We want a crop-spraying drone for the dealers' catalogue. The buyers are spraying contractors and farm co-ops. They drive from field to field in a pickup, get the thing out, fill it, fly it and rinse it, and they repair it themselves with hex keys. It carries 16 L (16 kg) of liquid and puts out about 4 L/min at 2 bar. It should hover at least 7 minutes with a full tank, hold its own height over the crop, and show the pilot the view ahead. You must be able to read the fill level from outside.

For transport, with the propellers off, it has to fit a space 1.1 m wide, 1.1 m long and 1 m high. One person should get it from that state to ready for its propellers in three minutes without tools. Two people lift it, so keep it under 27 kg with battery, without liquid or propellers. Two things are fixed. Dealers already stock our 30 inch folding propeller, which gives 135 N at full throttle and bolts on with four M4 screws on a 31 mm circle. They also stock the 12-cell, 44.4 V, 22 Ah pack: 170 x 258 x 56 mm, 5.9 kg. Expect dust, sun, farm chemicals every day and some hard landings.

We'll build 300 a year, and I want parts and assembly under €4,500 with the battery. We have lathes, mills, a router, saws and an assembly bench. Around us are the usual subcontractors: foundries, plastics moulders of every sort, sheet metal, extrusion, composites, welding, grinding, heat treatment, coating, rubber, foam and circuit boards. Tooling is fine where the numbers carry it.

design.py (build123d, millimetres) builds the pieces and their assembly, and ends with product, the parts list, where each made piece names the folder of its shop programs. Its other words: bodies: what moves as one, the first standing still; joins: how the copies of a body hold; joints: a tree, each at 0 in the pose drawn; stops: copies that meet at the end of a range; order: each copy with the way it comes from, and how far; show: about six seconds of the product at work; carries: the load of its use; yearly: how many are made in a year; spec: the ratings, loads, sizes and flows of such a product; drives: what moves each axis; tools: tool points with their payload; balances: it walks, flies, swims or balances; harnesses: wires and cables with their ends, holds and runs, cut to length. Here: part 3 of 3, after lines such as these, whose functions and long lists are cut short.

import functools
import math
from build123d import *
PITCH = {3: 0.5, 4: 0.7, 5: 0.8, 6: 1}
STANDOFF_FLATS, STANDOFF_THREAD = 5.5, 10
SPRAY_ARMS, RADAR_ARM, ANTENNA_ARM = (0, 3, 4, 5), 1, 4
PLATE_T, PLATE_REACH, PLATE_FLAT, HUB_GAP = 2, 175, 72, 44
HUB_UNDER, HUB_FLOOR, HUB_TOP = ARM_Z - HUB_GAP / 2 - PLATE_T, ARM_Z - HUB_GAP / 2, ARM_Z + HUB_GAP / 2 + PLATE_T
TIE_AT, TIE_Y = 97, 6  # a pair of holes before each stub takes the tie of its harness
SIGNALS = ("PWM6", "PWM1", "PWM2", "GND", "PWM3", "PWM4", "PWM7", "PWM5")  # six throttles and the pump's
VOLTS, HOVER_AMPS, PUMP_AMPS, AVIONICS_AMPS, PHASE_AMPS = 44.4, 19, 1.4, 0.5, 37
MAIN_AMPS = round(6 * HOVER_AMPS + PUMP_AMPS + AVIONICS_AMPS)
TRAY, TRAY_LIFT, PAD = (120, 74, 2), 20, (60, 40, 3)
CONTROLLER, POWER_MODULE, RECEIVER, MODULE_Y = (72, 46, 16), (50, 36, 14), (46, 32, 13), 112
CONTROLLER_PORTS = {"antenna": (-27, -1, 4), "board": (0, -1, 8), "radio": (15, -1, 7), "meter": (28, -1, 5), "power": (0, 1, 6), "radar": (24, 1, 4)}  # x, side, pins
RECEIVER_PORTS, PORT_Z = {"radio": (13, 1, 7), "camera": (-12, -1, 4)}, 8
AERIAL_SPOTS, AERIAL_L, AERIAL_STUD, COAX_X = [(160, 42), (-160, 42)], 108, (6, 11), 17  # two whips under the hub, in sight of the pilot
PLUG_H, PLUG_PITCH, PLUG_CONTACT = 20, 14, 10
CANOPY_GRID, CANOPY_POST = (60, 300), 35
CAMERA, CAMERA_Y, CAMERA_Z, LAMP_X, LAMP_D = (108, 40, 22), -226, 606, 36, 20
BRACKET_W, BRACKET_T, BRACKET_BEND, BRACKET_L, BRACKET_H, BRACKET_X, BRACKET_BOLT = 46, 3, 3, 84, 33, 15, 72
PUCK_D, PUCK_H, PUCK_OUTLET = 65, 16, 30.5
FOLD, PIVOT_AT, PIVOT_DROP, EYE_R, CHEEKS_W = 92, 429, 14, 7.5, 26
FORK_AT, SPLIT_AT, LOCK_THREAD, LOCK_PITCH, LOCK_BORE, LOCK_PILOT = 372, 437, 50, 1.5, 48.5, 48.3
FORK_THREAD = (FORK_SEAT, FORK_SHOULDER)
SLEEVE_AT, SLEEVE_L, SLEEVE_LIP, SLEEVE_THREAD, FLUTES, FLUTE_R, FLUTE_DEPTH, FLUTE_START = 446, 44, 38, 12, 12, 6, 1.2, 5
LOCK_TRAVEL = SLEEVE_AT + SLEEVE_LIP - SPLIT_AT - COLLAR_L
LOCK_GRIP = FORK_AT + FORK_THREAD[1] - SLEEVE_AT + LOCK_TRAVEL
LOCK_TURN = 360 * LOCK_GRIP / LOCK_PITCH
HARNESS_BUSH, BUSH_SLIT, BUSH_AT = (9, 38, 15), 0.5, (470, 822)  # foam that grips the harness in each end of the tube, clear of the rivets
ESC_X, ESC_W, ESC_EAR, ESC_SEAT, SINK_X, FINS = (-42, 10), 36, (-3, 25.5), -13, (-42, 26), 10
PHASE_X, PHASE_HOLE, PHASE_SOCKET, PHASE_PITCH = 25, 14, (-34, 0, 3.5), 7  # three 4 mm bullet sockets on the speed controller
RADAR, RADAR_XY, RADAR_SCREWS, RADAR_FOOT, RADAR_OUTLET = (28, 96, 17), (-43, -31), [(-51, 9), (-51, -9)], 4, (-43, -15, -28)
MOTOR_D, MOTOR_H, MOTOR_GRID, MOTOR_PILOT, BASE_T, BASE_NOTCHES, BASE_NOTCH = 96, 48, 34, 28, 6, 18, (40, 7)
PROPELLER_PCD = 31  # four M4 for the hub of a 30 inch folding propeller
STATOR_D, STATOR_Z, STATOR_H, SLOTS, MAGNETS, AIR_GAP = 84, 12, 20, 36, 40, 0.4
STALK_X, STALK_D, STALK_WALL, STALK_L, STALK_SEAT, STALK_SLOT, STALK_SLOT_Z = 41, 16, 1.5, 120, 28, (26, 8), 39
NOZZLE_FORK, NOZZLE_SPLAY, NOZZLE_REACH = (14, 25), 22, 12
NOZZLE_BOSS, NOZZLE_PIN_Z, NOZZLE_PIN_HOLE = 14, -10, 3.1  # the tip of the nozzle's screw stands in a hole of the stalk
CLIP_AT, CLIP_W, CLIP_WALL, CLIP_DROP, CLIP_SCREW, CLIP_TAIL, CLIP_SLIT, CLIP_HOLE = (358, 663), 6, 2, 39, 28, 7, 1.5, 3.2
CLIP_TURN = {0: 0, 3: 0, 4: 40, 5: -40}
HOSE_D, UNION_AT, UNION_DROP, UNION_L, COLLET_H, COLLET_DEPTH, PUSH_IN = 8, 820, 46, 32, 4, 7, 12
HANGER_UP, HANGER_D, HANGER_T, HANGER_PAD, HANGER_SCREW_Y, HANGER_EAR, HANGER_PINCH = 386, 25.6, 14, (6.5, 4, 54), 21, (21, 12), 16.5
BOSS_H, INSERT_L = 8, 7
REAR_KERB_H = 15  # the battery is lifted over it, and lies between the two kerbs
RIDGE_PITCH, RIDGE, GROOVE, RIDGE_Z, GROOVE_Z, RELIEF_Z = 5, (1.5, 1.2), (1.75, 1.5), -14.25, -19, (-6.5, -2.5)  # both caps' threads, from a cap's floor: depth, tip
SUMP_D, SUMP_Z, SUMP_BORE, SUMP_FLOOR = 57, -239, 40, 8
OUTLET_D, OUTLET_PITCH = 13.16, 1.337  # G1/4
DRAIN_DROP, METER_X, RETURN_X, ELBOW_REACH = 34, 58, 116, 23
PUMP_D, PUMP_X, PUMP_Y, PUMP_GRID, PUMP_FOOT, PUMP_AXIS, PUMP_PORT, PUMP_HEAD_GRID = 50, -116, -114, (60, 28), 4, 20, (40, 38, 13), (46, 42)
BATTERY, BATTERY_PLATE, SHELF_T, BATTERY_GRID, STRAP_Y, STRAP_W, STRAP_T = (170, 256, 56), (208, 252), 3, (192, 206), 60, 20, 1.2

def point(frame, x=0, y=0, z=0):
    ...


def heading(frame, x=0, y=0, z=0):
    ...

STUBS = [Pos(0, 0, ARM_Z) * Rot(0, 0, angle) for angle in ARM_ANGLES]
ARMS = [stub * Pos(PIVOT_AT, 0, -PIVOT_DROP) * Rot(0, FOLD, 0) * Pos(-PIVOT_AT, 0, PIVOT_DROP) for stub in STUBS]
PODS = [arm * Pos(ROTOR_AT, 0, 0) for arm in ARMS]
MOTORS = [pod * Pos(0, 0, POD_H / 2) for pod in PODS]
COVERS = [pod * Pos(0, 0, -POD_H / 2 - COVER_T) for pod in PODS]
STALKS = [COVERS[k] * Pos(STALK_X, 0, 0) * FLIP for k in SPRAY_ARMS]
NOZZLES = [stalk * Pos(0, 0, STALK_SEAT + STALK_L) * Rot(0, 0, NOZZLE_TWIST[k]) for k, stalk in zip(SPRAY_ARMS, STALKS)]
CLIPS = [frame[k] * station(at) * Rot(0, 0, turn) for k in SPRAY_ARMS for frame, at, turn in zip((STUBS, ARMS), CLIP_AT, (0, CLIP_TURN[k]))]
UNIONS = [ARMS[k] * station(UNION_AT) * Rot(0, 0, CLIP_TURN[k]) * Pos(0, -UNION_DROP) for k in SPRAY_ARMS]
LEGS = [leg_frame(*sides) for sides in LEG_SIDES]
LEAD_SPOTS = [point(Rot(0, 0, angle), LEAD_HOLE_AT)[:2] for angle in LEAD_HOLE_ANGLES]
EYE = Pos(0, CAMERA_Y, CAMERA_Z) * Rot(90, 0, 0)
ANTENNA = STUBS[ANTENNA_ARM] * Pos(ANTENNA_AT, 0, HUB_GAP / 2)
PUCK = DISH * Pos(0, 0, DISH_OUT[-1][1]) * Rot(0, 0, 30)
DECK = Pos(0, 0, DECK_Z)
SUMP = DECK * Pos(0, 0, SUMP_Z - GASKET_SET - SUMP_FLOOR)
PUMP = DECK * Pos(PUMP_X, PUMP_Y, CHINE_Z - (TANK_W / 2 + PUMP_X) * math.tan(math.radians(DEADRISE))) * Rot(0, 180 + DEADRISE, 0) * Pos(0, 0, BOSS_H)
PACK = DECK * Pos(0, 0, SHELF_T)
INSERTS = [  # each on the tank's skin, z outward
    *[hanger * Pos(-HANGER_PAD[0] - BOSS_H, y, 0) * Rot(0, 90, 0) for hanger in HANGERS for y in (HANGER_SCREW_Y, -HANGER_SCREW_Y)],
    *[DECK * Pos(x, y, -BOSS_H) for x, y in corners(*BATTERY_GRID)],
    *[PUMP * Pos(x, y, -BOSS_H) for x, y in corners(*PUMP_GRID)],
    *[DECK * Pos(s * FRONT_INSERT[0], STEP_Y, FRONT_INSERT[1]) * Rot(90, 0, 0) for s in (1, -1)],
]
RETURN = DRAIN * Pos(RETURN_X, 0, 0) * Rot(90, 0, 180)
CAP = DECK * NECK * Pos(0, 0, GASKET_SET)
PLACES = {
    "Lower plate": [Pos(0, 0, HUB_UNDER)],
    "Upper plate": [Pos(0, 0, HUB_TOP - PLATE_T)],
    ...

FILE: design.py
# ---------------------------------------------------------------- pieces

def made(folder, material, finish, *threads):
    return {"folder": folder, "material": material, "finish": finish} | ({"threads": list(threads)} if threads else {})


def unit(name, material, finish, grams, *threads):
    return {"bought": name, "material": material, "finish": finish, "grams": grams} | ({"threads": list(threads)} if threads else {})


def stainless(name):
    return {"bought": name, "material": "stainless steel 304", "finish": "stainless steel"}


def rivet(length, grip):
    return unit(f"blind rivet 3 x {length}, dome, aluminium, grip {grip}", "aluminium AlMg3.5", "aluminium", 0.4) | {"set": True}


def thread(d, z0, z1, male=False, pitch=None, x=0):
    return {"male": male, "d": d, "pitch": pitch or PITCH[d], "from": [x, 0, z0], "to": [x, 0, z1]}


def standoff_threads(length):
    return thread(3, 0, STANDOFF_THREAD), thread(3, length, length - STANDOFF_THREAD)


ALLOY, ANODISED, BLACK, BLUE = "aluminium 6061-T6", "black anodised", "black plastic", "#1560d8 plastic"
STRONG_ALLOY = "aluminium 7075-T6"
LAMINATE = "phenolic laminate"
CAST_ALLOY = "aluminium A380"
CARBON, POWDER_COATED = "#232426 plastic", "#232426 paint"
MOTOR_SET = "frameless outrunner motor 8420, 36N40P, 100 KV, 44.4 V, 38 A, 80 A peak"
NOZZLE = "twin flat-fan spray nozzle 110-015 with anti-drip valve, 6 mm push-in"
REDUCER = "push-in reducer 8 to 6 mm, 10 bar"
FIVE_WAY = "push-in five-way manifold 8 mm, 10 bar"
STUD_ELBOW = "extended push-in elbow G1/4 with O-ring, 10 mm tube, swivelling, 10 bar"
UNION_ELBOW = "push-in union elbow 10 mm, 10 bar"
WELD_BOSS = "blind spin-weld boss 20 x 8, HDPE, with moulded-in knurled brass insert M4"
FPV = "FPV camera with two LED lamps, 12 V 4 W, IP67"
PLUG_PAIR = "anti-spark battery plug pair, 10 mm contacts, 200 A, 400 A for seconds, 60 V"
BEARING = "sealed ball bearing 6901-2RS, clearance C3, 12 x 24 x 6"
DIAPHRAGM_PUMP = "brushless diaphragm pump with driver and bypass valve, 44.4 V 60 W, 5 L/min, 5 bar, push-in ports 10 and 8 mm"

PIECES = {
    "Lower plate": made("lower_plate", STRONG_ALLOY, ANODISED),
    "Upper plate": made("upper_plate", STRONG_ALLOY, ANODISED),
    "Arm stub": made("arm_stub", CAST_ALLOY, POWDER_COATED),
    "Antenna stub": made("antenna_stub", CAST_ALLOY, POWDER_COATED),
    "Root post": made("root_post", ALLOY, ANODISED),
    "Lower root screw": stainless("ISO4762 M4x10"),
    "Upper root screw": stainless("ISO4762 M4x10"),
    "Hub seal": made("hub_seal", "foam", "black rubber"),  # closed-cell EPDM foam
    "Main grommet": unit("split rubber grommet for a 40 mm hole, 40 x 18, 2 mm panel", "rubber EPDM", "black rubber", 10.5),
    "Lead grommet": unit("split rubber grommet for a 20 mm hole, 20 x 4, 2 mm panel", "rubber EPDM", "black rubber", 3),
    "Hatch edging": unit("rubber grommet strip, U 5.5 x 4 for 2 mm sheet, 503 long", "rubber EPDM", "black rubber", 8),
    "Board spacer": unit("round spacer M3 x 6, bore 3.2, outside 6, nylon", "PA6", "white plastic", 0.14),
    "Board screw": stainless("ISO4762 M3x16"),
    "Distribution board": made("distribution_board", "FR4", "black plastic"),
    "Tray standoff": unit("hexagon standoff M3 x 20, female-female, 5.5 across flats, brass", "brass", "brass", 3.5, *standoff_threads(TRAY_LIFT)),
    "Controller tray": made("controller_tray", LAMINATE, CARBON),
    "Tray screw": stainless("ISO7380 M3x6"),
    "Damping pad": made("damping_pad", "foam", "grey foam"),
    "Flight controller": unit("agricultural flight controller with inertial unit and barometer, 5 V 5 W", ALLOY, "aluminium", 90),
    "Power module": unit("power module, 18 to 60 V in, 5 V 3 A and 12 V 2 A out", ALLOY, ANODISED, 45),
    "Receiver": unit("2.4 GHz control, telemetry and video receiver with two U.FL sockets, 12 V 3 W", "ABS", BLACK, 22),
    "Aerial": unit("2.4 GHz whip aerial 3 dBi, M6 bulkhead stud, coax lead with U.FL plug", "TPU", BLACK, 12, thread(AERIAL_STUD[0], 0, AERIAL_STUD[1], True)),
    "Aerial nut": made("aerial_nut", ALLOY, ANODISED),
    "Aerial nut screw": stainless("ISO4762 M3x12"),
    "Canopy standoff": unit("hexagon standoff M3 x 35, female-female, aluminium", ALLOY, ANODISED, 2.2, *standoff_threads(CANOPY_POST)),
    "Standoff screw": stainless("ISO7380 M3x8"),
    "Canopy": made("canopy", "ASA", "#f2222c plastic"),
    "Canopy screw": stainless("ISO7380 M3x8"),
    "Camera bracket": made("camera_bracket", "aluminium 5052-H32", ANODISED),
    "Bracket screw": stainless("ISO4762 M3x10"),
    "Bracket bar": made("bracket_bar", ALLOY, ANODISED),
    "Camera": unit(FPV, "ABS", BLACK, 70, thread(3, 0, 7, x=BRACKET_X), thread(3, 0, 7, x=-BRACKET_X)),
    "Lamp lens": unit(FPV, "PC", "#fff0b8 plastic", 1.5),
    "Camera screw": stainless("ISO7380 M3x8"),
    "Antenna foot": made("antenna_foot", ALLOY, ANODISED),
    "Antenna rivet": rivet(10, "5 to 7"),
    "Antenna mast": made("antenna_mast", "stainless steel 316", "black paint"),
    "Antenna dish": made("antenna_dish", ALLOY, ANODISED),
    "Satellite antenna": unit("GNSS antenna with compass, 5 V 0.5 W", "ASA", "white plastic", 45),
    "Hinge fork": made("hinge_fork", STRONG_ALLOY, ANODISED, thread(LOCK_THREAD, *FORK_THREAD, True, LOCK_PITCH)),
    "Fork rivet": rivet(10, "5 to 7"),
    "Fork pinch screw": stainless("ISO4762 M3x12"),
    "Hinge pin": made("hinge_pin", "stainless steel 420", "stainless steel"),
    "Pin screw": stainless("ISO7380 M5x6"),
    "Hinge tongue": made("hinge_tongue", STRONG_ALLOY, ANODISED),
    "Stop rivet": rivet(6, "1.5 to 3.5"),
    "Lock sleeve": made("lock_sleeve", ALLOY, ANODISED, thread(LOCK_THREAD, 0, SLEEVE_THREAD, False, LOCK_PITCH)),
    "Sleeve friction ring": {"bought": "ORING 43x1.5"},
    "Arm tube": made("arm_tube", ALLOY, ANODISED),
    "Harness bush": made("harness_bush", "foam", "black rubber"),
    "Pod clamp": made("pod_clamp", ALLOY, ANODISED),
    "Clamp rivet": rivet(8, "3.5 to 5"),
    "Pinch screw": stainless("ISO4762 M3x12"),
    "Flange screw": stainless("ISO4762 M3x10"),
    "Pod housing": made("pod_housing", ALLOY, ANODISED),
    "Speed controller": unit("potted FOC speed controller with heat sink and 4 mm bullet sockets, 12S, 80 A, 120 A peak", ALLOY, ANODISED, 95),
    "Controller screw": stainless("ISO4762 M3x8"),
    "Pod cover": made("pod_cover", ALLOY, ANODISED),
    "Cover screw": stainless("ISO7380 M3x10"),
    "Motor base": made("motor_base", ALLOY, ANODISED),
    "Motor screw": stainless("ISO4762 M4x10"),
    "Phase bush": unit("rubber sleeve grommet 12 x 14 x 10", "rubber EPDM", "black rubber", 0.8),
    "Stator": unit(MOTOR_SET, "electrical steel M270-35A", "copper", 470),
    "Bearing outer ring": unit(BEARING, "bearing steel 100Cr6", "steel", 7.5),
    "Bearing inner ring": unit(BEARING, "bearing steel 100Cr6", "steel", 3.5),
    "Bearing spacer": made("bearing_spacer", ALLOY, "aluminium"),
    "Wave washer": unit("wave spring washer for a 24 mm bearing, 23.6 x 19.6 x 0.3, free height 2.2, 40 N as fitted", "stainless spring steel 301", "stainless steel", 0.3),
    "Motor bell": made("motor_bell", ALLOY, ANODISED),
    "Magnet ring": unit(MOTOR_SET, "mild steel S235", "nickel", 170),
    "Motor shaft": made("motor_shaft", "stainless steel 303", "stainless steel"),
    "Retaining washer": unit("thick washer DIN7349 M5, 15 x 2, A2", "stainless steel 304", "stainless steel", 2.4),
    "Retaining screw": stainless("ISO7380 M5x10"),
    "Radar": unit("24 GHz terrain radar, 5 V 1.5 W, IP67", "ABS", "#55544f plastic", 70),
    "Radar screw": stainless("ISO4762 M3x25"),
    "Stalk foot": made("stalk_foot", ALLOY, ANODISED),
    "Stalk screw": stainless("ISO4762 M3x8"),
    "Stalk": made("stalk", ALLOY, ANODISED),
    "Left front stalk": made("left_front_stalk", ALLOY, ANODISED),
    "Right front stalk": made("right_front_stalk", ALLOY, ANODISED),
    "Nozzle body": unit(NOZZLE, "acetal (POM)", BLACK, 42, {"male": False, "d": 3, "pitch": 0.5, "from": [0, -NOZZLE_BOSS, NOZZLE_PIN_Z], "to": [0, -STALK_D / 2, NOZZLE_PIN_Z]}),
    "Nozzle collet": unit(NOZZLE, "acetal (POM)", BLACK, 0.4),
    "Nozzle cap": unit(NOZZLE, "acetal (POM)", "#06b487 plastic", 6),
    "Nozzle screw": stainless("ISO7380 M3x8"),
    "Hose clip": made("hose_clip", "PA6", BLACK),
    "Clip screw": stainless("ISO4762 M3x12"),
    "Clip nut": stainless("ISO10511 M3"),
    "Reducer": unit(REDUCER, "PBT-GF30", BLACK, 8),
    "Reducer inlet collet": unit(REDUCER, "acetal (POM)", BLUE, 0.5),
    "Reducer outlet collet": unit(REDUCER, "acetal (POM)", BLUE, 0.4),
    "Manifold": unit(FIVE_WAY, "PBT-GF30", BLACK, 28),
    "Manifold collet": unit(FIVE_WAY, "acetal (POM)", BLUE, 0.5),
    "Leg socket": made("leg_socket", ALLOY, ANODISED),
    "Leg pillar": made("leg_pillar", ALLOY, ANODISED),
    "Socket screw": stainless("ISO4762 M4x55"),
    "Leg": made("leg", STRONG_ALLOY, ANODISED),
    "Mirrored leg": made("mirrored_leg", STRONG_ALLOY, ANODISED),
    "Socket washer": stainless("ISO7089 M4"),
    "Socket bolt": stainless("ISO4762 M4x35"),
    "Skid tee": made("skid_tee", "PA6-GF30", BLACK),
    "Tee washer": stainless("ISO7089 M4"),
    "Tee bolt": stainless("ISO4762 M4x35"),
    "Tee bar": made("tee_bar", ALLOY, ANODISED),
    "Skid": made("skid", ALLOY, ANODISED),
    "Skid cushion": made("skid_cushion", "foam", "#38393c rubber"),
    "Skid plug": unit("tube end plug or cap, plug for tube dia. 20 x 1-2", "polyethylene", BLACK, 1.5),
    "Tank hanger": made("tank_hanger", ALLOY, ANODISED),
    "Hanger pinch screw": stainless("ISO4762 M3x12"),
    "Hanger screw": stainless("ISO4762 M4x10"),
    "Tank": made("tank", "HDPE", "#f1f2f2 plastic"),
    "Tank boss": unit(WELD_BOSS, "HDPE", "#f1f2f2 plastic", 1.1),
    "Tank insert": unit(WELD_BOSS, "brass", "brass", 2, thread(4, BOSS_H, BOSS_H - INSERT_L)),
    "Filler gasket": made("filler_gasket", "foam", "black rubber"),  # closed-cell EPDM foam
    "Filler cap": made("filler_cap", "PP", BLACK),
    "Breather valve": unit("umbrella valve 14 mm, opens at 5 mbar", "rubber FKM", "black rubber", 0.3),
    "Strainer": unit("thimble strainer 50 mesh with EPDM gasket rim, 57 mm", "rubber EPDM", "black rubber", 8),
    "Sump cap": made("sump_cap", "acetal (POM)", "#efeae2 plastic"),
    "Sump elbow": unit(STUD_ELBOW, "PBT-GF30", BLACK, 23, thread(OUTLET_D, DRAIN_DROP, DRAIN_DROP + 7, True, OUTLET_PITCH)),
    "Sump elbow collet": unit(STUD_ELBOW, "acetal (POM)", BLUE, 0.6),
    "Flow meter": unit("turbine flow meter 0.3 to 6 L/min, Hall sensor, 5 V, 10 mm spigots", "acetal (POM)", BLACK, 32),
    "Return elbow": unit(UNION_ELBOW, "PBT-GF30", BLACK, 14),
    "Return elbow collet": unit(UNION_ELBOW, "acetal (POM)", BLUE, 0.6),
    "Pump": unit(DIAPHRAGM_PUMP, "PA6-GF30", BLACK, 390),
    "Pump inlet collet": unit(DIAPHRAGM_PUMP, "acetal (POM)", BLACK, 0.6),
    "Pump outlet collet": unit(DIAPHRAGM_PUMP, "acetal (POM)", BLACK, 0.5),
    "Pump washer": stainless("ISO7089 M4"),
    "Pump screw": stainless("ISO4762 M4x10"),
    "Battery plate": made("battery_plate", LAMINATE, CARBON),
    "Battery plate washer": unit("large washer ISO7093 M4, 12 x 1, A2", "stainless steel 304", "stainless steel", 0.8),
    "Battery plate screw": stainless("ISO4762 M4x10"),
    "Battery": unit("lithium polymer battery 12S 44.4 V 22 Ah 25C, with protection board, fuse and thermistor", "PC-ABS", "#ece8e0 plastic", 5900),
    "Battery strap": unit("hook-and-loop strap 20 x 550", "fabric", "black fabric", 12),
    "Main plug": unit(PLUG_PAIR, "PA6", "#f0a81e plastic", 22),
    "Battery socket": unit(PLUG_PAIR, "PA6", "#f0a81e plastic", 20),
}


# ---------------------------------------------------------------- bodies, joints and joins

def copies(name, k=0, of=1):
    """The copies of a piece that belong to the k-th of so many like assemblies."""
    count = len(PLACES[name]) // of
    return [f"{name}-{k * count + n + 1}" for n in range(count)]


def one(name, k=0):
    return f"{name}-{k + 1}"


def place_of(copy):
    name, _, number = copy.rpartition("-")
    return PLACES[name][int(number) - 1]


STUB_COPIES = copies("Arm stub")
STUB_COPIES.insert(ANTENNA_ARM, "Antenna stub-1")
STALK_COPIES = [*copies("Stalk"), "Left front stalk-1", "Right front stalk-1"]
LEG_COPIES = ["Leg-1", "Mirrored leg-1", "Leg-2", "Mirrored leg-2"]
ON_ARM = ("Hinge tongue", "Stop rivet", "Arm tube", "Harness bush", "Pod clamp", "Clamp rivet", "Pinch screw", "Flange screw", "Pod housing", "Speed controller",
          "Controller screw", "Pod cover", "Cover screw", "Motor base", "Motor screw", "Phase bush", "Stator", "Bearing outer ring", "Wave washer")
ON_ROTOR = ("Motor bell", "Magnet ring", "Motor shaft", "Bearing inner ring", "Bearing spacer", "Retaining washer", "Retaining screw")
ON_SPRAY_ARM = ("Stalk foot", "Stalk screw", "Nozzle body", "Nozzle collet", "Nozzle cap", "Nozzle screw", "Reducer", "Reducer inlet collet", "Reducer outlet collet")

# Every screw without a lock nut is set with medium threadlocker where it runs in metal; no join says so
bodies = {"frame": ["Lower plate-1"], "cap": ["Filler cap-1", "Filler gasket-1", "Breather valve-1"]}
joints = [{"name": "filler", "type": "screw", "on": "frame", "moves": "cap", "at": point(CAP), "axis": heading(CAP, z=1), "pitch": RIDGE_PITCH, "range": [0, 1080], "comes_out": True}]
stops, drives, joins = [], [], []
for k in range(6):
    arm, sleeve, rotor, fold, lock = (f"{word} {k + 1}" for word in ("arm", "sleeve", "rotor", "fold", "lock"))
    bodies[arm] = [copy for name in ON_ARM for copy in copies(name, k, 6)]
    bodies[sleeve] = [one("Lock sleeve", k), one("Sleeve friction ring", k)]
    bodies[rotor] = [copy for name in ON_ROTOR for copy in copies(name, k, 6)]
    joints += [
        {"name": fold, "type": "hinge", "on": "frame", "moves": arm, "at": point(STUBS[k], PIVOT_AT, 0, -PIVOT_DROP), "axis": heading(STUBS[k], y=-1), "range": [0, FOLD],
         "holds_by": [one("Lock sleeve", k), one("Hinge fork", k)]},  # only when raised; folded, the arm hangs on its heel by its own weight
        {"name": lock, "type": "turn-slide", "on": arm, "moves": sleeve, "at": point(ARMS[k], SLEEVE_AT), "axis": heading(ARMS[k], x=-1), "range": {"slide": [0, LOCK_TRAVEL], "turn": [0, LOCK_TURN]}, "after": {fold: FOLD},
         "holds_by": [one("Sleeve friction ring", k), one("Hinge tongue", k)]},  # the sleeve slides free, and is a screw over the last LOCK_GRIP
        {"name": rotor, "type": "hinge", "on": arm, "moves": rotor, "at": point(MOTORS[k]), "axis": heading(MOTORS[k], z=1)},
    ]
    stops += [{"joint": fold, "at": at, "between": [one("Hinge tongue", k), one("Hinge fork", k)]} for at in (0, FOLD)]
    drives.append({"joint": rotor, "by": [one("Stator", k), one("Magnet ring", k)], "rated": 3.5, "peak": 7.5, "speed": 21600})  # 0.095 N m an ampere
    joins += [[post, STUB_COPIES[k], "glue"] for post in copies("Root post", k, 6)]
    joins += [[one("Hinge fork", k), STUB_COPIES[k], "glue"]]
    joins += [[one(a, k), one(b, k), how] for a, b, how in (
        ("Arm tube", "Hinge tongue", "glue"), ("Pod clamp", "Arm tube", "clamp"),
        ("Phase bush", "Pod housing", "press"), ("Stator", "Motor base", "glue"), ("Magnet ring", "Motor bell", "glue"), ("Motor shaft", "Motor bell", "press"))]
    joins += [[bush, one("Arm tube", k), "press"] for bush in copies("Harness bush", k, 6)]
    joins += [[one("Bearing outer ring", 2 * k), one("Motor base", k), "press"]]
    joins += [[ring, one("Motor shaft", k), "press"] for ring in copies("Bearing inner ring", k, 6)]
for j, k in enumerate(SPRAY_ARMS):
    bodies[f"arm {k + 1}"] += [copy for name in ON_SPRAY_ARM for copy in copies(name, j, 4)] + [one(name, 2 * j + 1) for name in ("Hose clip", "Clip screw", "Clip nut")] + [STALK_COPIES[j]]
    joins += [[one("Hose clip", 2 * j), STUB_COPIES[k], "clamp"], [one("Hose clip", 2 * j + 1), one("Arm tube", k), "clamp"], [STALK_COPIES[j], one("Stalk foot", j), "glue"]]
bodies[f"arm {RADAR_ARM + 1}"] += ["Radar-1", *copies("Radar screw")]
for j in range(4):
    joins += [[one("Tank hanger", j), LEG_COPIES[j], "clamp"], [one("Skid cushion", j), one("Skid", j // 2), "press"], [one("Skid plug", j), one("Skid", j // 2), "press"]]
joins += [[seal, "Lower plate-1", "glue"] for seal in copies("Hub seal")]
joins += [[boss, "Tank-1", "weld"] for boss in copies("Tank boss")]
joins += [[one(a), one(b), "glue"] for a, b in (  # pad, modules and antenna stick by double-sided tape, which is not drawn
    ("Damping pad", "Controller tray"), ("Flight controller", "Damping pad"), ("Power module", "Upper plate"), ("Receiver", "Upper plate"),
    ("Antenna foot", "Antenna stub"), ("Antenna mast", "Antenna foot"), ("Antenna dish", "Antenna mast"), ("Satellite antenna", "Antenna dish"))]
joins += [[strap, "Battery-1", "tie"] for strap in copies("Battery strap")]  # closed by hook and loop round pack and plate
joins += [["Filler gasket-1", "Filler cap-1", "press"], ["Breather valve-1", "Filler cap-1", "snap"]]
joins += [["Flow meter-1", elbow, "press"] for elbow in ("Sump elbow-1", "Return elbow-1")]  # the toothed collets grip its spigots and let go when pressed


# ---------------------------------------------------------------- order of assembly

ABOVE, BELOW, AHEAD = (0, 0, 1), (0, 0, -1), (1, 0, 0)


def put(names, way=ABOVE, travel=30, **more):
    """Steps for copies that each come from the same way in their own frame."""
    steps = {}
    for copy in [names] if isinstance(names, str) else names:
        steps.setdefault(heading(place_of(copy), *way), []).append(copy)
    return [{"put": group, "from": list(side), "travel": travel, **more} for side, group in steps.items()]


def aside(name, first, steps, frame, way, travel, **more):
    """A group that is built on the bench and then brought in."""
    return [{"group": name, "steps": [{"put": [first]}, *steps]}, {"put": [f"@{name}"], "from": list(heading(frame, *way)), "travel": travel, **more}]


def clip_steps(k, outer, travel):
    if k not in SPRAY_ARMS:
        return []
    n = 2 * SPRAY_ARMS.index(k) + outer
    return put(one("Hose clip", n), travel=travel) + put(one("Clip screw", n)) + put(one("Clip nut", n))

def stub_steps(k):
    steps = put(copies("Root post", k, 6), travel=50) + clip_steps(k, 0, 60) + put(one("Hinge fork", k), travel=45) + put(one("Fork pinch screw", k)) + put(copies("Fork rivet", k, 6))
    if k == ANTENNA_ARM:
        steps += put("Antenna foot-1") + put(copies("Antenna rivet"))
    return aside(f"stub {k + 1}", STUB_COPIES[k], steps, STUBS[k], ABOVE, 60) + put(copies("Lower root screw", k, 6), travel=14)


def pod_steps(k):
    """The shaft is pressed in with the lower inner ring on the anvil, so that the spacer takes the force and the balls do not."""
    outer, inner = copies("Bearing outer ring", k, 6), copies("Bearing inner ring", k, 6)
    bell = put(one("Magnet ring", k), BELOW) + put(one("Motor shaft", k), travel=50)
    motor = put([outer[0], inner[0]], BELOW) + put(one("Bearing spacer", k)) + put(one("Wave washer", k)) + put([outer[1], inner[1]]) + put(one("Stator", k))
    motor += aside(f"bell {k + 1}", one("Motor bell", k), bell, MOTORS[k], ABOVE, 45) + put(one("Retaining washer", k)) + put(one("Retaining screw", k))
    steps = put(one("Pod clamp", k), BELOW) + put(copies("Flange screw", k, 6), travel=55)
    steps += aside(f"motor {k + 1}", one("Motor base", k), motor, MOTORS[k], ABOVE, 20) + put(copies("Motor screw", k, 6), travel=55)
    steps += put(one("Phase bush", k), BELOW, 55) + put(one("Speed controller", k), BELOW) + put(copies("Controller screw", k, 6))
    return aside(f"pod {k + 1}", one("Pod housing", k), steps, ARMS[k], AHEAD, 50)


def arm_steps(k):
    steps = aside(f"lock sleeve {k + 1}", one("Lock sleeve", k), put(one("Sleeve friction ring", k)), ARMS[k], AHEAD, 60)
    bushes = put(one("Harness bush", 2 * k), BELOW, 40) + put(one("Harness bush", 2 * k + 1))
    steps += aside(f"tube {k + 1}", one("Arm tube", k), bushes, ARMS[k], AHEAD, 50) + put(copies("Stop rivet", k, 6)) + clip_steps(k, 1, 200)
    steps += pod_steps(k) + put(copies("Pinch screw", k, 6)) + put(copies("Clamp rivet", k, 6))
    return aside(f"outer arm {k + 1}", one("Hinge tongue", k), steps, STUBS[k], AHEAD, 25) + put(one("Hinge pin", k), travel=45) + put(copies("Pin screw", k, 6))


def stalk_steps(j):
    """The hose is led out of the stalk's end and pushed home in the nozzle before that goes on."""
    steps = aside(f"stalk {j + 1}", one("Stalk foot", j), put(STALK_COPIES[j]), STALKS[j], AHEAD, 30) + put(copies("Stalk screw", j, 4), travel=60)
    steps += together([one("Nozzle body", j), one("Nozzle collet", j), *copies("Nozzle cap", j, 4)], heading(STALKS[j], z=1))
    screw = one("Nozzle screw", j)
    return steps + [{"put": [screw], "path": [[15 * v for v in heading(place_of(screw), z=1)], (0, -60, 0), (0, 0, -150)]}]


def together(names, way, travel=30):
    return [{"put": names, "from": way, "travel": travel}]


order = [{"put": ["Lower plate-1"]}]
order += put(copies("Board spacer")) + put("Distribution board-1") + put(copies("Tray standoff")) + put(copies("Board screw")) + put("Main grommet-1", BELOW)
order += aside("camera", "Camera bracket-1", together(["Camera-1", *copies("Lamp lens")], (0, -1, 0)) + put(copies("Camera screw")), DECK, BELOW, 60)
order += put("Bracket bar-1") + put(copies("Bracket screw")) + put(copies("Aerial"), BELOW) + put(copies("Aerial nut")) + put(copies("Aerial nut screw"))
for k in range(6):
    order += stub_steps(k)
order += together(copies("Hub seal"), ABOVE, 50) + put(copies("Leg pillar"), travel=50)
deck = put("Hatch edging-1") + put(copies("Canopy standoff")) + put(copies("Standoff screw")) + put(["Power module-1", "Receiver-1"])
order += aside("upper deck", "Upper plate-1", deck, DECK, ABOVE, 30) + put(copies("Upper root screw"))  # the hub is a stiff box before anything hangs on it
order += together(copies("Leg socket"), BELOW) + put(copies("Socket screw"), travel=60)
for k in range(6):
    order += arm_steps(k)
order += put(copies("Pod cover"), BELOW) + put(copies("Cover screw")) + put("Radar-1", BELOW) + put(copies("Radar screw"))
for j in range(4):
    order += stalk_steps(j)
order += put(LEG_COPIES, BELOW, 50) + put(copies("Socket washer"), travel=10) + put(copies("Socket bolt"), travel=40)
for j in range(4):
    order += together([one("Tank hanger", j)], heading(LEGS[j], z=-1), 390)
order += put(copies("Hanger pinch screw")) + put(copies("Skid tee"), BELOW, 40) + put(copies("Skid"), travel=420)
order += put(copies("Tee bar"), travel=12) + put(copies("Tee washer"), travel=10) + put(copies("Tee bolt"), travel=40)
order += put(copies("Skid plug")) + put(copies("Skid cushion"), travel=140)
tank = [step for n, place in enumerate(INSERTS) for step in together([one("Tank boss", n), one("Tank insert", n)], heading(place, z=1), 16)]
tank += together(["Pump-1", "Pump inlet collet-1", "Pump outlet collet-1"], heading(PUMP, z=1))
tank += put(copies("Pump washer"), travel=60) + put(copies("Pump screw"), travel=70)
tank += put("Strainer-1", BELOW) + put("Sump cap-1", BELOW, lead=RIDGE_PITCH, at=point(SUMP))
tank += together(["Sump elbow-1", "Sump elbow collet-1"], BELOW) + put("Flow meter-1", AHEAD) + together(["Return elbow-1", *copies("Return elbow collet")], AHEAD)
tank += put("Battery plate-1") + put(copies("Battery plate washer")) + put(copies("Battery plate screw"))
tank += aside("cap", "Filler cap-1", put(["Filler gasket-1", "Breather valve-1"], BELOW), CAP, ABOVE, 30, lead=RIDGE_PITCH, at=point(CAP))
order += aside("tank", "Tank-1", tank, DECK, BELOW, 60) + put(copies("Hanger screw"))
for j in range(4):
    order += together([one(name, j) for name in ("Reducer", "Reducer inlet collet", "Reducer outlet collet")], heading(UNIONS[j], y=-1))
order += together(["Manifold-1", *copies("Manifold collet")], (0, -1, 0), 80)
order += put("Controller tray-1") + put(copies("Tray screw")) + put("Damping pad-1") + put("Flight controller-1")  # through the hatch
order += put(copies("Lead grommet"), BELOW, 10)
order += put("Antenna mast-1") + put("Antenna dish-1") + put("Satellite antenna-1")
order += put("Canopy-1", travel=100) + put(copies("Canopy screw"))
order += [{"put": ["Battery-1"], "path": [(0, 0, REAR_KERB_H), (0, 340, 0)]}, {"put": copies("Battery strap"), "in_place": "threaded"}] + together(["Main plug-1", "Battery socket-1"], (-1, 0, 0))


# ---------------------------------------------------------------- wiring and hoses

# Rails: VBAT 44.4 V from the battery, 116 A in a loaded hover, through the main plug to the board's planes;
#   VPUMP 1.4 A and VAUX 0.5 A behind the board's 3 A fuses; +5V 1.5 A and +12V 0.6 A from the power module.
# Rotor n: its speed controller, by "Arm n" (19 A in hover, 55 A for seconds at full throttle; throttle PWMn) and "Phases n". It brakes and senses by its windings.
# Pump: its own driver, by "Pump lead" (PWM7). Flow meter, radar, antenna and receiver: the flight controller's ports. Camera and lamps: the receiver.
# Radio: the sticks come by SBUS, and telemetry and spray routes go by a serial port, both in "Radio lead"; each whip has its "Aerial lead".
# Stop: a guarded switch on the transmitter stops all six rotors by radio, each speed controller cuts out when its pulses end, and the main plug isolates.

HOSE_SIDE = {0: -1, 3: -1, 4: 1, 5: -1}  # the side of the hinge on which each hose loops when folded
HOSE_WAYS = {0: [496, (0, -140, 536), (120, -115, 555), (240, -30, 570)], 3: [286, (-200, -110, 572), (-275, -22, 571)],
             4: [196, (-172, -178, 572), (-164, -250, 571)], 5: [352, (0, -157, 537), (90, -187, 558)]}
LEFT_LEG, RIGHT_LEG = 2, 1


def end(on, by, frame, at, out, row=(0, 1, 0), **more):
    return {"on": on, "by": by, "at": point(frame, *at), "out": heading(frame, *out), "row": heading(frame, *row), **more}


def pins(frame, *spots):
    return {str(n): point(frame, *spot) for n, spot in enumerate(spots, 1)}


def socket(ref, **more):
    return {"board": "Distribution board-1", "ref": ref, **more}


def port(on, size, x, side, count):
    return end(on, f"JST GH {count}", place_of(on), (x, side * size[1] / 2, PORT_Z), (0, side, 0), AHEAD)


def controller_port(name):
    return port("Flight controller-1", CONTROLLER, *CONTROLLER_PORTS[name])


def module_lead(x):
    return end("Power module-1", "lead", place_of("Power module-1"), (x, -POWER_MODULE[1] / 2, PORT_Z), (0, -1, 0), AHEAD, pitch=2)


def plug_tail(copy, mate, **more):
    return end(mate, "XT90", place_of(copy), (0, 0, PLUG_H), ABOVE, drawn=copy, amps=200, mm2=22, **more) | {"row": (0, 1, 0)}


def push_in(fitting, collet):
    return end(fitting, "fitting", place_of(collet), (0, 0, -PUSH_IN), ABOVE)


def tie(to, frame, at, along):
    return {"tie": to, "at": point(frame, *at), "along": heading(frame, *along)}


def wires(a, b, size, *cores):
    """Pin 1 to pin 1 and so on; a core is (net, colour, amps)."""
    return [[net, f"{a}.{n}", f"{b}.{n}", f"{size} {colour} silicone", amps] for n, (net, colour, amps) in enumerate(cores, 1)]


def bus_cable(a, b, d, amps):
    cores = [("+5V", "red", amps), ("CAN_H", "white", 0.05), ("CAN_L", "green", 0.05), ("GND", "black", amps)]
    return [{"kind": "4x0.08 black flex cable, twisted pairs", "d": d, "from": a, "to": b, "cores": [[net, str(n), str(n), colour, load] for n, (net, colour, load) in enumerate(cores, 1)]}]


def hose(name, after, size, start, finish, run, **holds):
    return {"name": name, "after": after, "ends": {"in": start, "out": finish}, "holds": holds, "runs": [["in", *run, "out"]],
            "cables": [{"kind": f"clear PU hose {size[0]}x{size[1]}", "d": size[0], "from": "in", "to": "out"}]}


def arm_harness(k):
    n, stub, pod = k + 1, STUBS[k], PODS[k]
    leads = pins(pod, *[(ESC_X[0], y, z) for y, z in ((-2.6, -7), (2.6, -7), (-0.8, -3), (0.8, -3))])
    return {
        "name": f"Arm {n}", "after": one("Hinge pin", k),
        "ends": {"power": socket(f"J1{n}"), "throttle": socket(f"J2{n}", keyed="each lead reaches only the socket that faces its arm"),
                 "esc": end(one("Speed controller", k), "lead", pod, (ESC_X[0], 0, -6), (-1, 0, 0), pins=leads)},
        "holds": {"root": tie("Lower plate-1", stub, (TIE_AT, 0, 7 - HUB_GAP / 2), AHEAD),
                  **{name: {"by": bush, "at": point(place_of(bush), z=HARNESS_BUSH[2] / 2), "along": heading(place_of(bush), z=1)}
                     for name, bush in zip(("hinge", "pod"), copies("Harness bush", k, 6))}},
        "runs": [["power", 24, "root"], {"via": ["throttle", 44, "root"], "cover": "twisted"},
                 {"via": ["root", 406, point(stub, FORK_AT), point(stub, PIVOT_AT - 12, 0, 2), point(ARMS[k], PIVOT_AT + 12, 0, 2), "hinge", 353, "pod", 37, "esc"], "cover": "braid"}],
        "wires": wires("power", "esc", "AWG12", ("GND", "black", HOVER_AMPS), ("VBAT", "red", HOVER_AMPS))
        + [[f"PWM{n}", "throttle.1", "esc.3", "AWG24 white silicone", 0.01], ["GND", "throttle.2", "esc.4", "AWG24 black silicone", 0.01]]}


def phase_harness(k):
    """The motor's leads reach out of the pod's mouth, and are plugged in before the speed controller goes in."""
    star = pins(MOTORS[k], *[(PHASE_X + x, y, STATOR_Z) for x, y in ((-1.4, -2.4), (2.8, 0), (-1.4, 2.4))])
    return {
        "name": f"Phases {k + 1}", "after": one("Phase bush", k),
        "ends": {"esc": end(one("Speed controller", k), "bullet", PODS[k], PHASE_SOCKET, AHEAD, pitch=PHASE_PITCH, amps=80, mm2=4),
                 "stator": end(one("Stator", k), "lead", MOTORS[k], (PHASE_X, 0, STATOR_Z), BELOW, pins=star)},
        "runs": [["esc", 77, point(PODS[k], 10, 13, 4), "stator"]],
        "wires": wires("esc", "stator", "AWG12", *[(phase, colour, PHASE_AMPS) for phase, colour in zip("UVW", ("blue", "yellow", "orange"))])}


def aerial_lead(n, side):
    aerial, deck = one("Aerial", n), HUB_TOP + 0.8
    return {
        "name": f"Aerial lead {n + 1}", "after": "@upper deck",
        "ends": {"aerial": end(aerial, "lead", place_of(aerial), (0, 0, AERIAL_STUD[1]), ABOVE),
                 "receiver": end("Receiver-1", "U.FL", place_of("Receiver-1"), (side * COAX_X, 0, RECEIVER[2]), ABOVE, exit=(side, 0, 0), keyed="either aerial may take either socket")},
        "holds": {"rim": {"by": "tape", "on": "Upper plate-1", "at": (side * 150, 38, deck), "along": (-side * 0.87, -0.5, 0)},
                  "deck": {"by": "tape", "on": "Upper plate-1", "at": (side * 84, -50, deck), "along": (-side * 0.5, -0.87, 0)}},
        "runs": [["aerial", 75, (side * 176, 51, 630), "rim", 120, (side * 104, 10, deck + 2), "deck", 98, "receiver"]],
        "cables": [{"kind": "black coax 1.37", "d": 1.4, "from": "aerial", "to": "receiver"}]}


def spray_hoses(j, k):
    side, arm, stalk = HOSE_SIDE[k], ARMS[k], STALKS[j]
    clips = {name: {"by": one("Hose clip", n), "at": point(CLIPS[n], y=-CLIP_DROP), "along": heading(CLIPS[n], z=1)} for name, n in (("stub", 2 * j), ("tube", 2 * j + 1))}
    loop = [point(STUBS[k], 415, 30 * side, -48), point(arm, 503, 42 * side, 10), point(arm, 555, 32 * side, 6), point(CLIPS[2 * j + 1], 10 * side, -31, -53)]
    return [
        hose(f"Arm hose {k + 1}", "Manifold-1", (HOSE_D, 6), push_in("Manifold-1", one("Manifold collet", j)), push_in(one("Reducer", j), one("Reducer inlet collet", j)),
             [*HOSE_WAYS[k], "stub", 319, *loop, "tube", 169.5], **clips),
        hose(f"Nozzle hose {k + 1}", f"@stalk {j + 1}", (6, 4), push_in(one("Reducer", j), one("Reducer outlet collet", j)), push_in(one("Nozzle body", j), one("Nozzle collet", j)),
             [220 if CLIP_TURN[k] else 214, point(UNIONS[j], 0, -4, 66), point(stalk, -STALK_D / 2, 0, STALK_SEAT + STALK_SLOT_Z), point(stalk, 1, 0, 95)])]


harnesses = [*map(arm_harness, range(6)), *map(phase_harness, range(6)), aerial_lead(0, 1), aerial_lead(1, -1)]
harnesses += [
    {"name": "Main lead", "after": "Distribution board-1",
     "ends": {"board": socket("J1", out=BELOW), "plug": plug_tail("Main plug-1", "Battery socket-1", after="Main plug-1", fitted_in_place=True)},
     "holds": {"grommet": {"by": "Main grommet-1", "at": (0, 0, HUB_FLOOR - PLATE_T / 2), "along": BELOW, "after": "Main grommet-1"},
               "leg": tie(LEG_COPIES[LEFT_LEG], LEGS[LEFT_LEG], (0, -18.5, 522), (1, 0, -0.3)) | {"after": "Main plug-1"}},
     "runs": [{"via": ["board", 8, "grommet", 194, (-30, -5, 566), (-95, -38, 558), "leg", 145, (-225, -40, 520), "plug"], "cover": "sleeve"}],
     "wires": wires("board", "plug", "AWG4", ("VBAT", "red", MAIN_AMPS), ("GND", "black", MAIN_AMPS))},
    {"name": "Battery lead", "after": "Battery socket-1",
     "ends": {"pack": end("Battery-1", "lead", PACK, (-BATTERY[0] / 2, 10, 14), (-1, 0, 0), pitch=9), "plug": plug_tail("Battery socket-1", "Main plug-1")},
     "runs": [{"via": ["pack", 315, (-150, 14, 492), (-190, 24, 430), (-222, 14, 378), (-248, -28, 388), "plug"], "cover": "braid"}],
     "wires": wires("pack", "plug", "AWG4", ("VBAT", "red", MAIN_AMPS), ("GND", "black", MAIN_AMPS))},
    {"name": "Throttle signals", "after": "Flight controller-1",
     "ends": {"board": socket("J2"), "controller": controller_port("board")},
     "runs": [["board", 45, "controller"]],
     "wires": wires("board", "controller", "AWG28", *[(net, "black" if net == "GND" else "white", 0.01) for net in SIGNALS])},
    {"name": "Module supply", "after": "@upper deck",
     "ends": {"board": socket("J4"), "module": module_lead(-12)},
     "runs": [["board", 60, "module"]],
     "wires": wires("board", "module", "AWG20", ("GND", "black", AVIONICS_AMPS), ("VAUX", "red", AVIONICS_AMPS))},
    {"name": "Controller supply", "after": "Flight controller-1",
     "ends": {"module": module_lead(12), "controller": controller_port("power")},
     "runs": [["module", 80, (12, 56, 640), "controller"]],
     "wires": wires("module", "controller", "AWG26", ("+5V", "red", 0.75), ("+5V", "red", 0.75), ("+12V", "yellow", 0.6), ("VSENSE", "white", 0.01), ("GND", "black", 1), ("GND", "black", 1))},
    {"name": "Radio lead", "after": "Flight controller-1",
     "ends": {"receiver": port("Receiver-1", RECEIVER, *RECEIVER_PORTS["radio"]) | {"keyed": "the lead is wired pin to pin and fits either way round"}, "controller": controller_port("radio")},
     "runs": [{"via": ["receiver", 75, "controller"], "cover": "twisted"}],
     "wires": wires("receiver", "controller", "AWG26", ("SBUS", "white", 0.01), ("TX>RX", "green", 0.01), ("RX>TX", "blue", 0.01), ("RTS>CTS", "grey", 0.01),
                    ("CTS>RTS", "brown", 0.01), ("+12V", "yellow", 0.6), ("GND", "black", 0.6))},
    {"name": "Camera cable", "after": "@upper deck",
     "ends": {"camera": end("Camera-1", "lead", EYE, (-CAMERA[0] / 2, 0, 10), (-1, 0, 0), pitch=1), "receiver": port("Receiver-1", RECEIVER, *RECEIVER_PORTS["camera"])},
     "holds": {"notch": {"by": "tape", "on": "Antenna stub-1", "at": point(STUBS[ANTENNA_ARM], 220, 29.5, 4), "along": heading(STUBS[ANTENNA_ARM], x=-1)}},
     "runs": [["camera", 60, (-80, -232, 609), "notch", 130, point(STUBS[ANTENNA_ARM], 192, 42, 24), (-22, -172, 644), "receiver"]],
     "cables": [{"kind": "4x0.08 black flex cable", "d": 2.8, "from": "camera", "to": "receiver",
                 "cores": [["+12V", "1", "1", "red", 0.35], ["VIDEO", "2", "2", "yellow", 0.02], ["LAMP", "3", "3", "white", 0.01], ["GND", "4", "4", "black", 0.35]]}]},
    {"name": "Antenna cable", "after": "Satellite antenna-1",
     "ends": {"antenna": end("Satellite antenna-1", "lead", PUCK, (PUCK_OUTLET, 0, 0), BELOW, pitch=1), "controller": controller_port("antenna")},
     "holds": {"mast": tie("Antenna mast-1", ANTENNA, (4.1, 2.4, 90), BELOW), "deck": {"by": "tape", "on": "Upper plate-1", "at": (-33, -105, HUB_TOP + 1.7), "along": (0.26, 0.97, 0)},
               "notch": {"by": "tape", "on": "Antenna stub-1", "at": point(STUBS[ANTENNA_ARM], 218, 25.5, 19.5), "along": heading(STUBS[ANTENNA_ARM], x=-1)}},
     "runs": [["antenna", 90, "mast", 112, point(ANTENNA, 4, 24, 20), "notch", 118, point(STUBS[ANTENNA_ARM], 172, 27, 30), "deck", 85, (-28, -78, HUB_TOP + 6), "controller"]],
     "cables": bus_cable("antenna", "controller", 3.2, 0.1)},
    {"name": "Radar cable", "after": "Flight controller-1",
     "ends": {"radar": end("Radar-1", "lead", COVERS[RADAR_ARM], RADAR_OUTLET, BELOW, pitch=1), "controller": controller_port("radar")},
     "holds": {**{name: tie(one("Arm tube", RADAR_ARM), ARMS[RADAR_ARM], (at, 0, -21.7), (-1, 0, 0)) for name, at in (("pod", 770), ("middle", 660), ("tube", 550))},
               "stub": tie(STUB_COPIES[RADAR_ARM], STUBS[RADAR_ARM], (330, 0, -22.5), (-1, 0, 0)), "root": tie(STUB_COPIES[RADAR_ARM], STUBS[RADAR_ARM], (235, 0, -23.7), (-1, 0, 0))},
     "runs": [["radar", 130, "pod", 111, "middle", 111, "tube", 245, point(ARMS[RADAR_ARM], 475, 42, -52), "stub", 96, "root", 290, (72, 85, 570), (*LEAD_SPOTS[0], HUB_UNDER), (62, 52, 628), (32, 52, 632), "controller"]],
     "cables": bus_cable("radar", "controller", 3.2, 0.3)},
    {"name": "Meter lead", "after": "Flight controller-1",
     "ends": {"meter": end("Flow meter-1", "lead", place_of("Flow meter-1"), (16.2, 0, 12), AHEAD, pitch=1.2), "controller": controller_port("meter")},
     "holds": {"low": tie(LEG_COPIES[RIGHT_LEG], LEGS[RIGHT_LEG], (0, 11.8, 295), ABOVE), "high": tie(LEG_COPIES[RIGHT_LEG], LEGS[RIGHT_LEG], (8.3, 8.3, 500), ABOVE)},
     "runs": [{"via": ["meter", 225, (140, -20, 214), (205, -66, 245), "low", 222, point(LEGS[RIGHT_LEG], 12, 18, 345), point(LEGS[RIGHT_LEG], 32, 12, 410), "high", 250,
                       point(LEGS[RIGHT_LEG], 4, 22, 545), (*LEAD_SPOTS[2], HUB_UNDER), (68, -52, 626), (36, -52, 632), "controller"], "cover": "twisted"}],
     "wires": wires("meter", "controller", "AWG26", ("+5V", "red", 0.02), ("FLOW", "yellow", 0.01), ("GND", "brown", 0.02))},
    {"name": "Pump lead", "after": "@tank",
     "ends": {"power": end("Pump-1", "lead", PUMP * Pos(0, 12, PUMP_AXIS) * Rot(0, -50, 0), (0, 0, PUMP_D / 2), ABOVE, pitch=1.7),
              "signal": end("Pump-1", "lead", PUMP * Pos(0, 12, PUMP_AXIS) * Rot(0, 35, 0), (0, 0, PUMP_D / 2), ABOVE), "board": socket("J3")},
     "holds": {"low": tie(LEG_COPIES[LEFT_LEG], LEGS[LEFT_LEG], (0, 12.2, 320), ABOVE), "high": tie(LEG_COPIES[LEFT_LEG], LEGS[LEFT_LEG], (0, 12.2, 495), ABOVE)},
     "runs": [{"via": ["power", 265, (-122, -102, 205), (-175, -104, 188), (-218, -106, 250), "low"], "cover": "sleeve"}, {"via": ["signal", 105, (-192, -104, 278), "low"], "cover": "sleeve"},
              {"via": ["low", 180, point(LEGS[LEFT_LEG], 4, 18, HANGER_UP), "high", 215, (-108, -78, 545), (*LEAD_SPOTS[1], HUB_UNDER), (-70, -60, 612), "board"], "cover": "twisted"}],
     "wires": [["PWM7", "signal.1", "board.1", "AWG22 yellow silicone", 0.01], ["GND", "power.1", "board.2", "AWG22 brown silicone", PUMP_AMPS],
               ["VPUMP", "power.2", "board.3", "AWG22 red silicone", PUMP_AMPS]]},
    hose("Suction hose", "@tank", (10, 8), push_in("Return elbow-1", "Return elbow collet-2"), push_in("Pump-1", "Pump inlet collet-1"),
         [284, (100, -68, 198), (40, -82, 212)]),
    hose("Pressure hose", "Manifold-1", (HOSE_D, 6), push_in("Pump-1", "Pump outlet collet-1"), push_in("Manifold-1", "Manifold collet-5"),
         [366, (-204, -70, 318), (-232, -78, 352), (-226, -118, 402), (-185, -143, 460)]),
]
for j, k in enumerate(SPRAY_ARMS):
    harnesses += spray_hoses(j, k)

product = {
    "name": "Six-rotor crop spraying drone, 16 L",
    "yearly": 300,
    "pieces": PIECES,
    "bodies": bodies,
    "joins": joins,
    "joints": joints,
    "stops": stops,
    "drives": drives,
    "tools": [{"on": "Tank-1", "at": point(DECK, z=-100), "payload_kg": 16},
              *[{"on": one("Nozzle body", j), "at": point(nozzle, z=NOZZLE_FORK[1]), "payload_kg": 0} for j, nozzle in enumerate(NOZZLES)]],
    "balances": True,
    "carries": [{"on": ["Tank-1"], "newtons": 160}],
    "harnesses": harnesses,
    "order": order,
    "show": [
        {"move": {f"fold {n}": FOLD for n in range(1, 7)}, "seconds": 2},
        {"move": {f"lock {n}.slide": LOCK_TRAVEL - LOCK_GRIP for n in range(1, 7)}, "seconds": 0.5},
        {"move": {f"lock {n}.{way}": to for n in range(1, 7) for way, to in (("slide", LOCK_TRAVEL), ("turn", LOCK_TURN))}, "seconds": 1},
        {"move": {f"rotor {n}": 2160 * (-1) ** n for n in range(1, 7)}, "seconds": 3, "steady": True},
    ],
    "spec": {
        "grams": 24000,  # an estimate: dry, with the battery, without propellers
        "size": [996, None, 819],
        "volts": VOLTS,
        "watts": round(VOLTS * MAIN_AMPS, -1),
        "run_hours": 0.13,
        "mates": [[bell, f"PCD {PROPELLER_PCD}"] for bell in copies("Motor bell")],
        "loads": [{"on": "Motor bell-1", "newtons": 135, "way": heading(MOTORS[0], z=1), "at": point(MOTORS[0], z=MOTOR_H)}, {"joint": "rotor 1", "newton_metres": 7.5}],  # full thrust on a fresh battery; it comes only with the arm raised and locked
        "flows": [{"of": "water", "bar": 0.03, "in": point(DECK, z=SUMP_Z + 30), "out": point(RETURN, z=6), "bore": 6}],  # up to the suction hose; pump and hoses carry 4 L/min on to the eight tips at 2 bar
    },
}
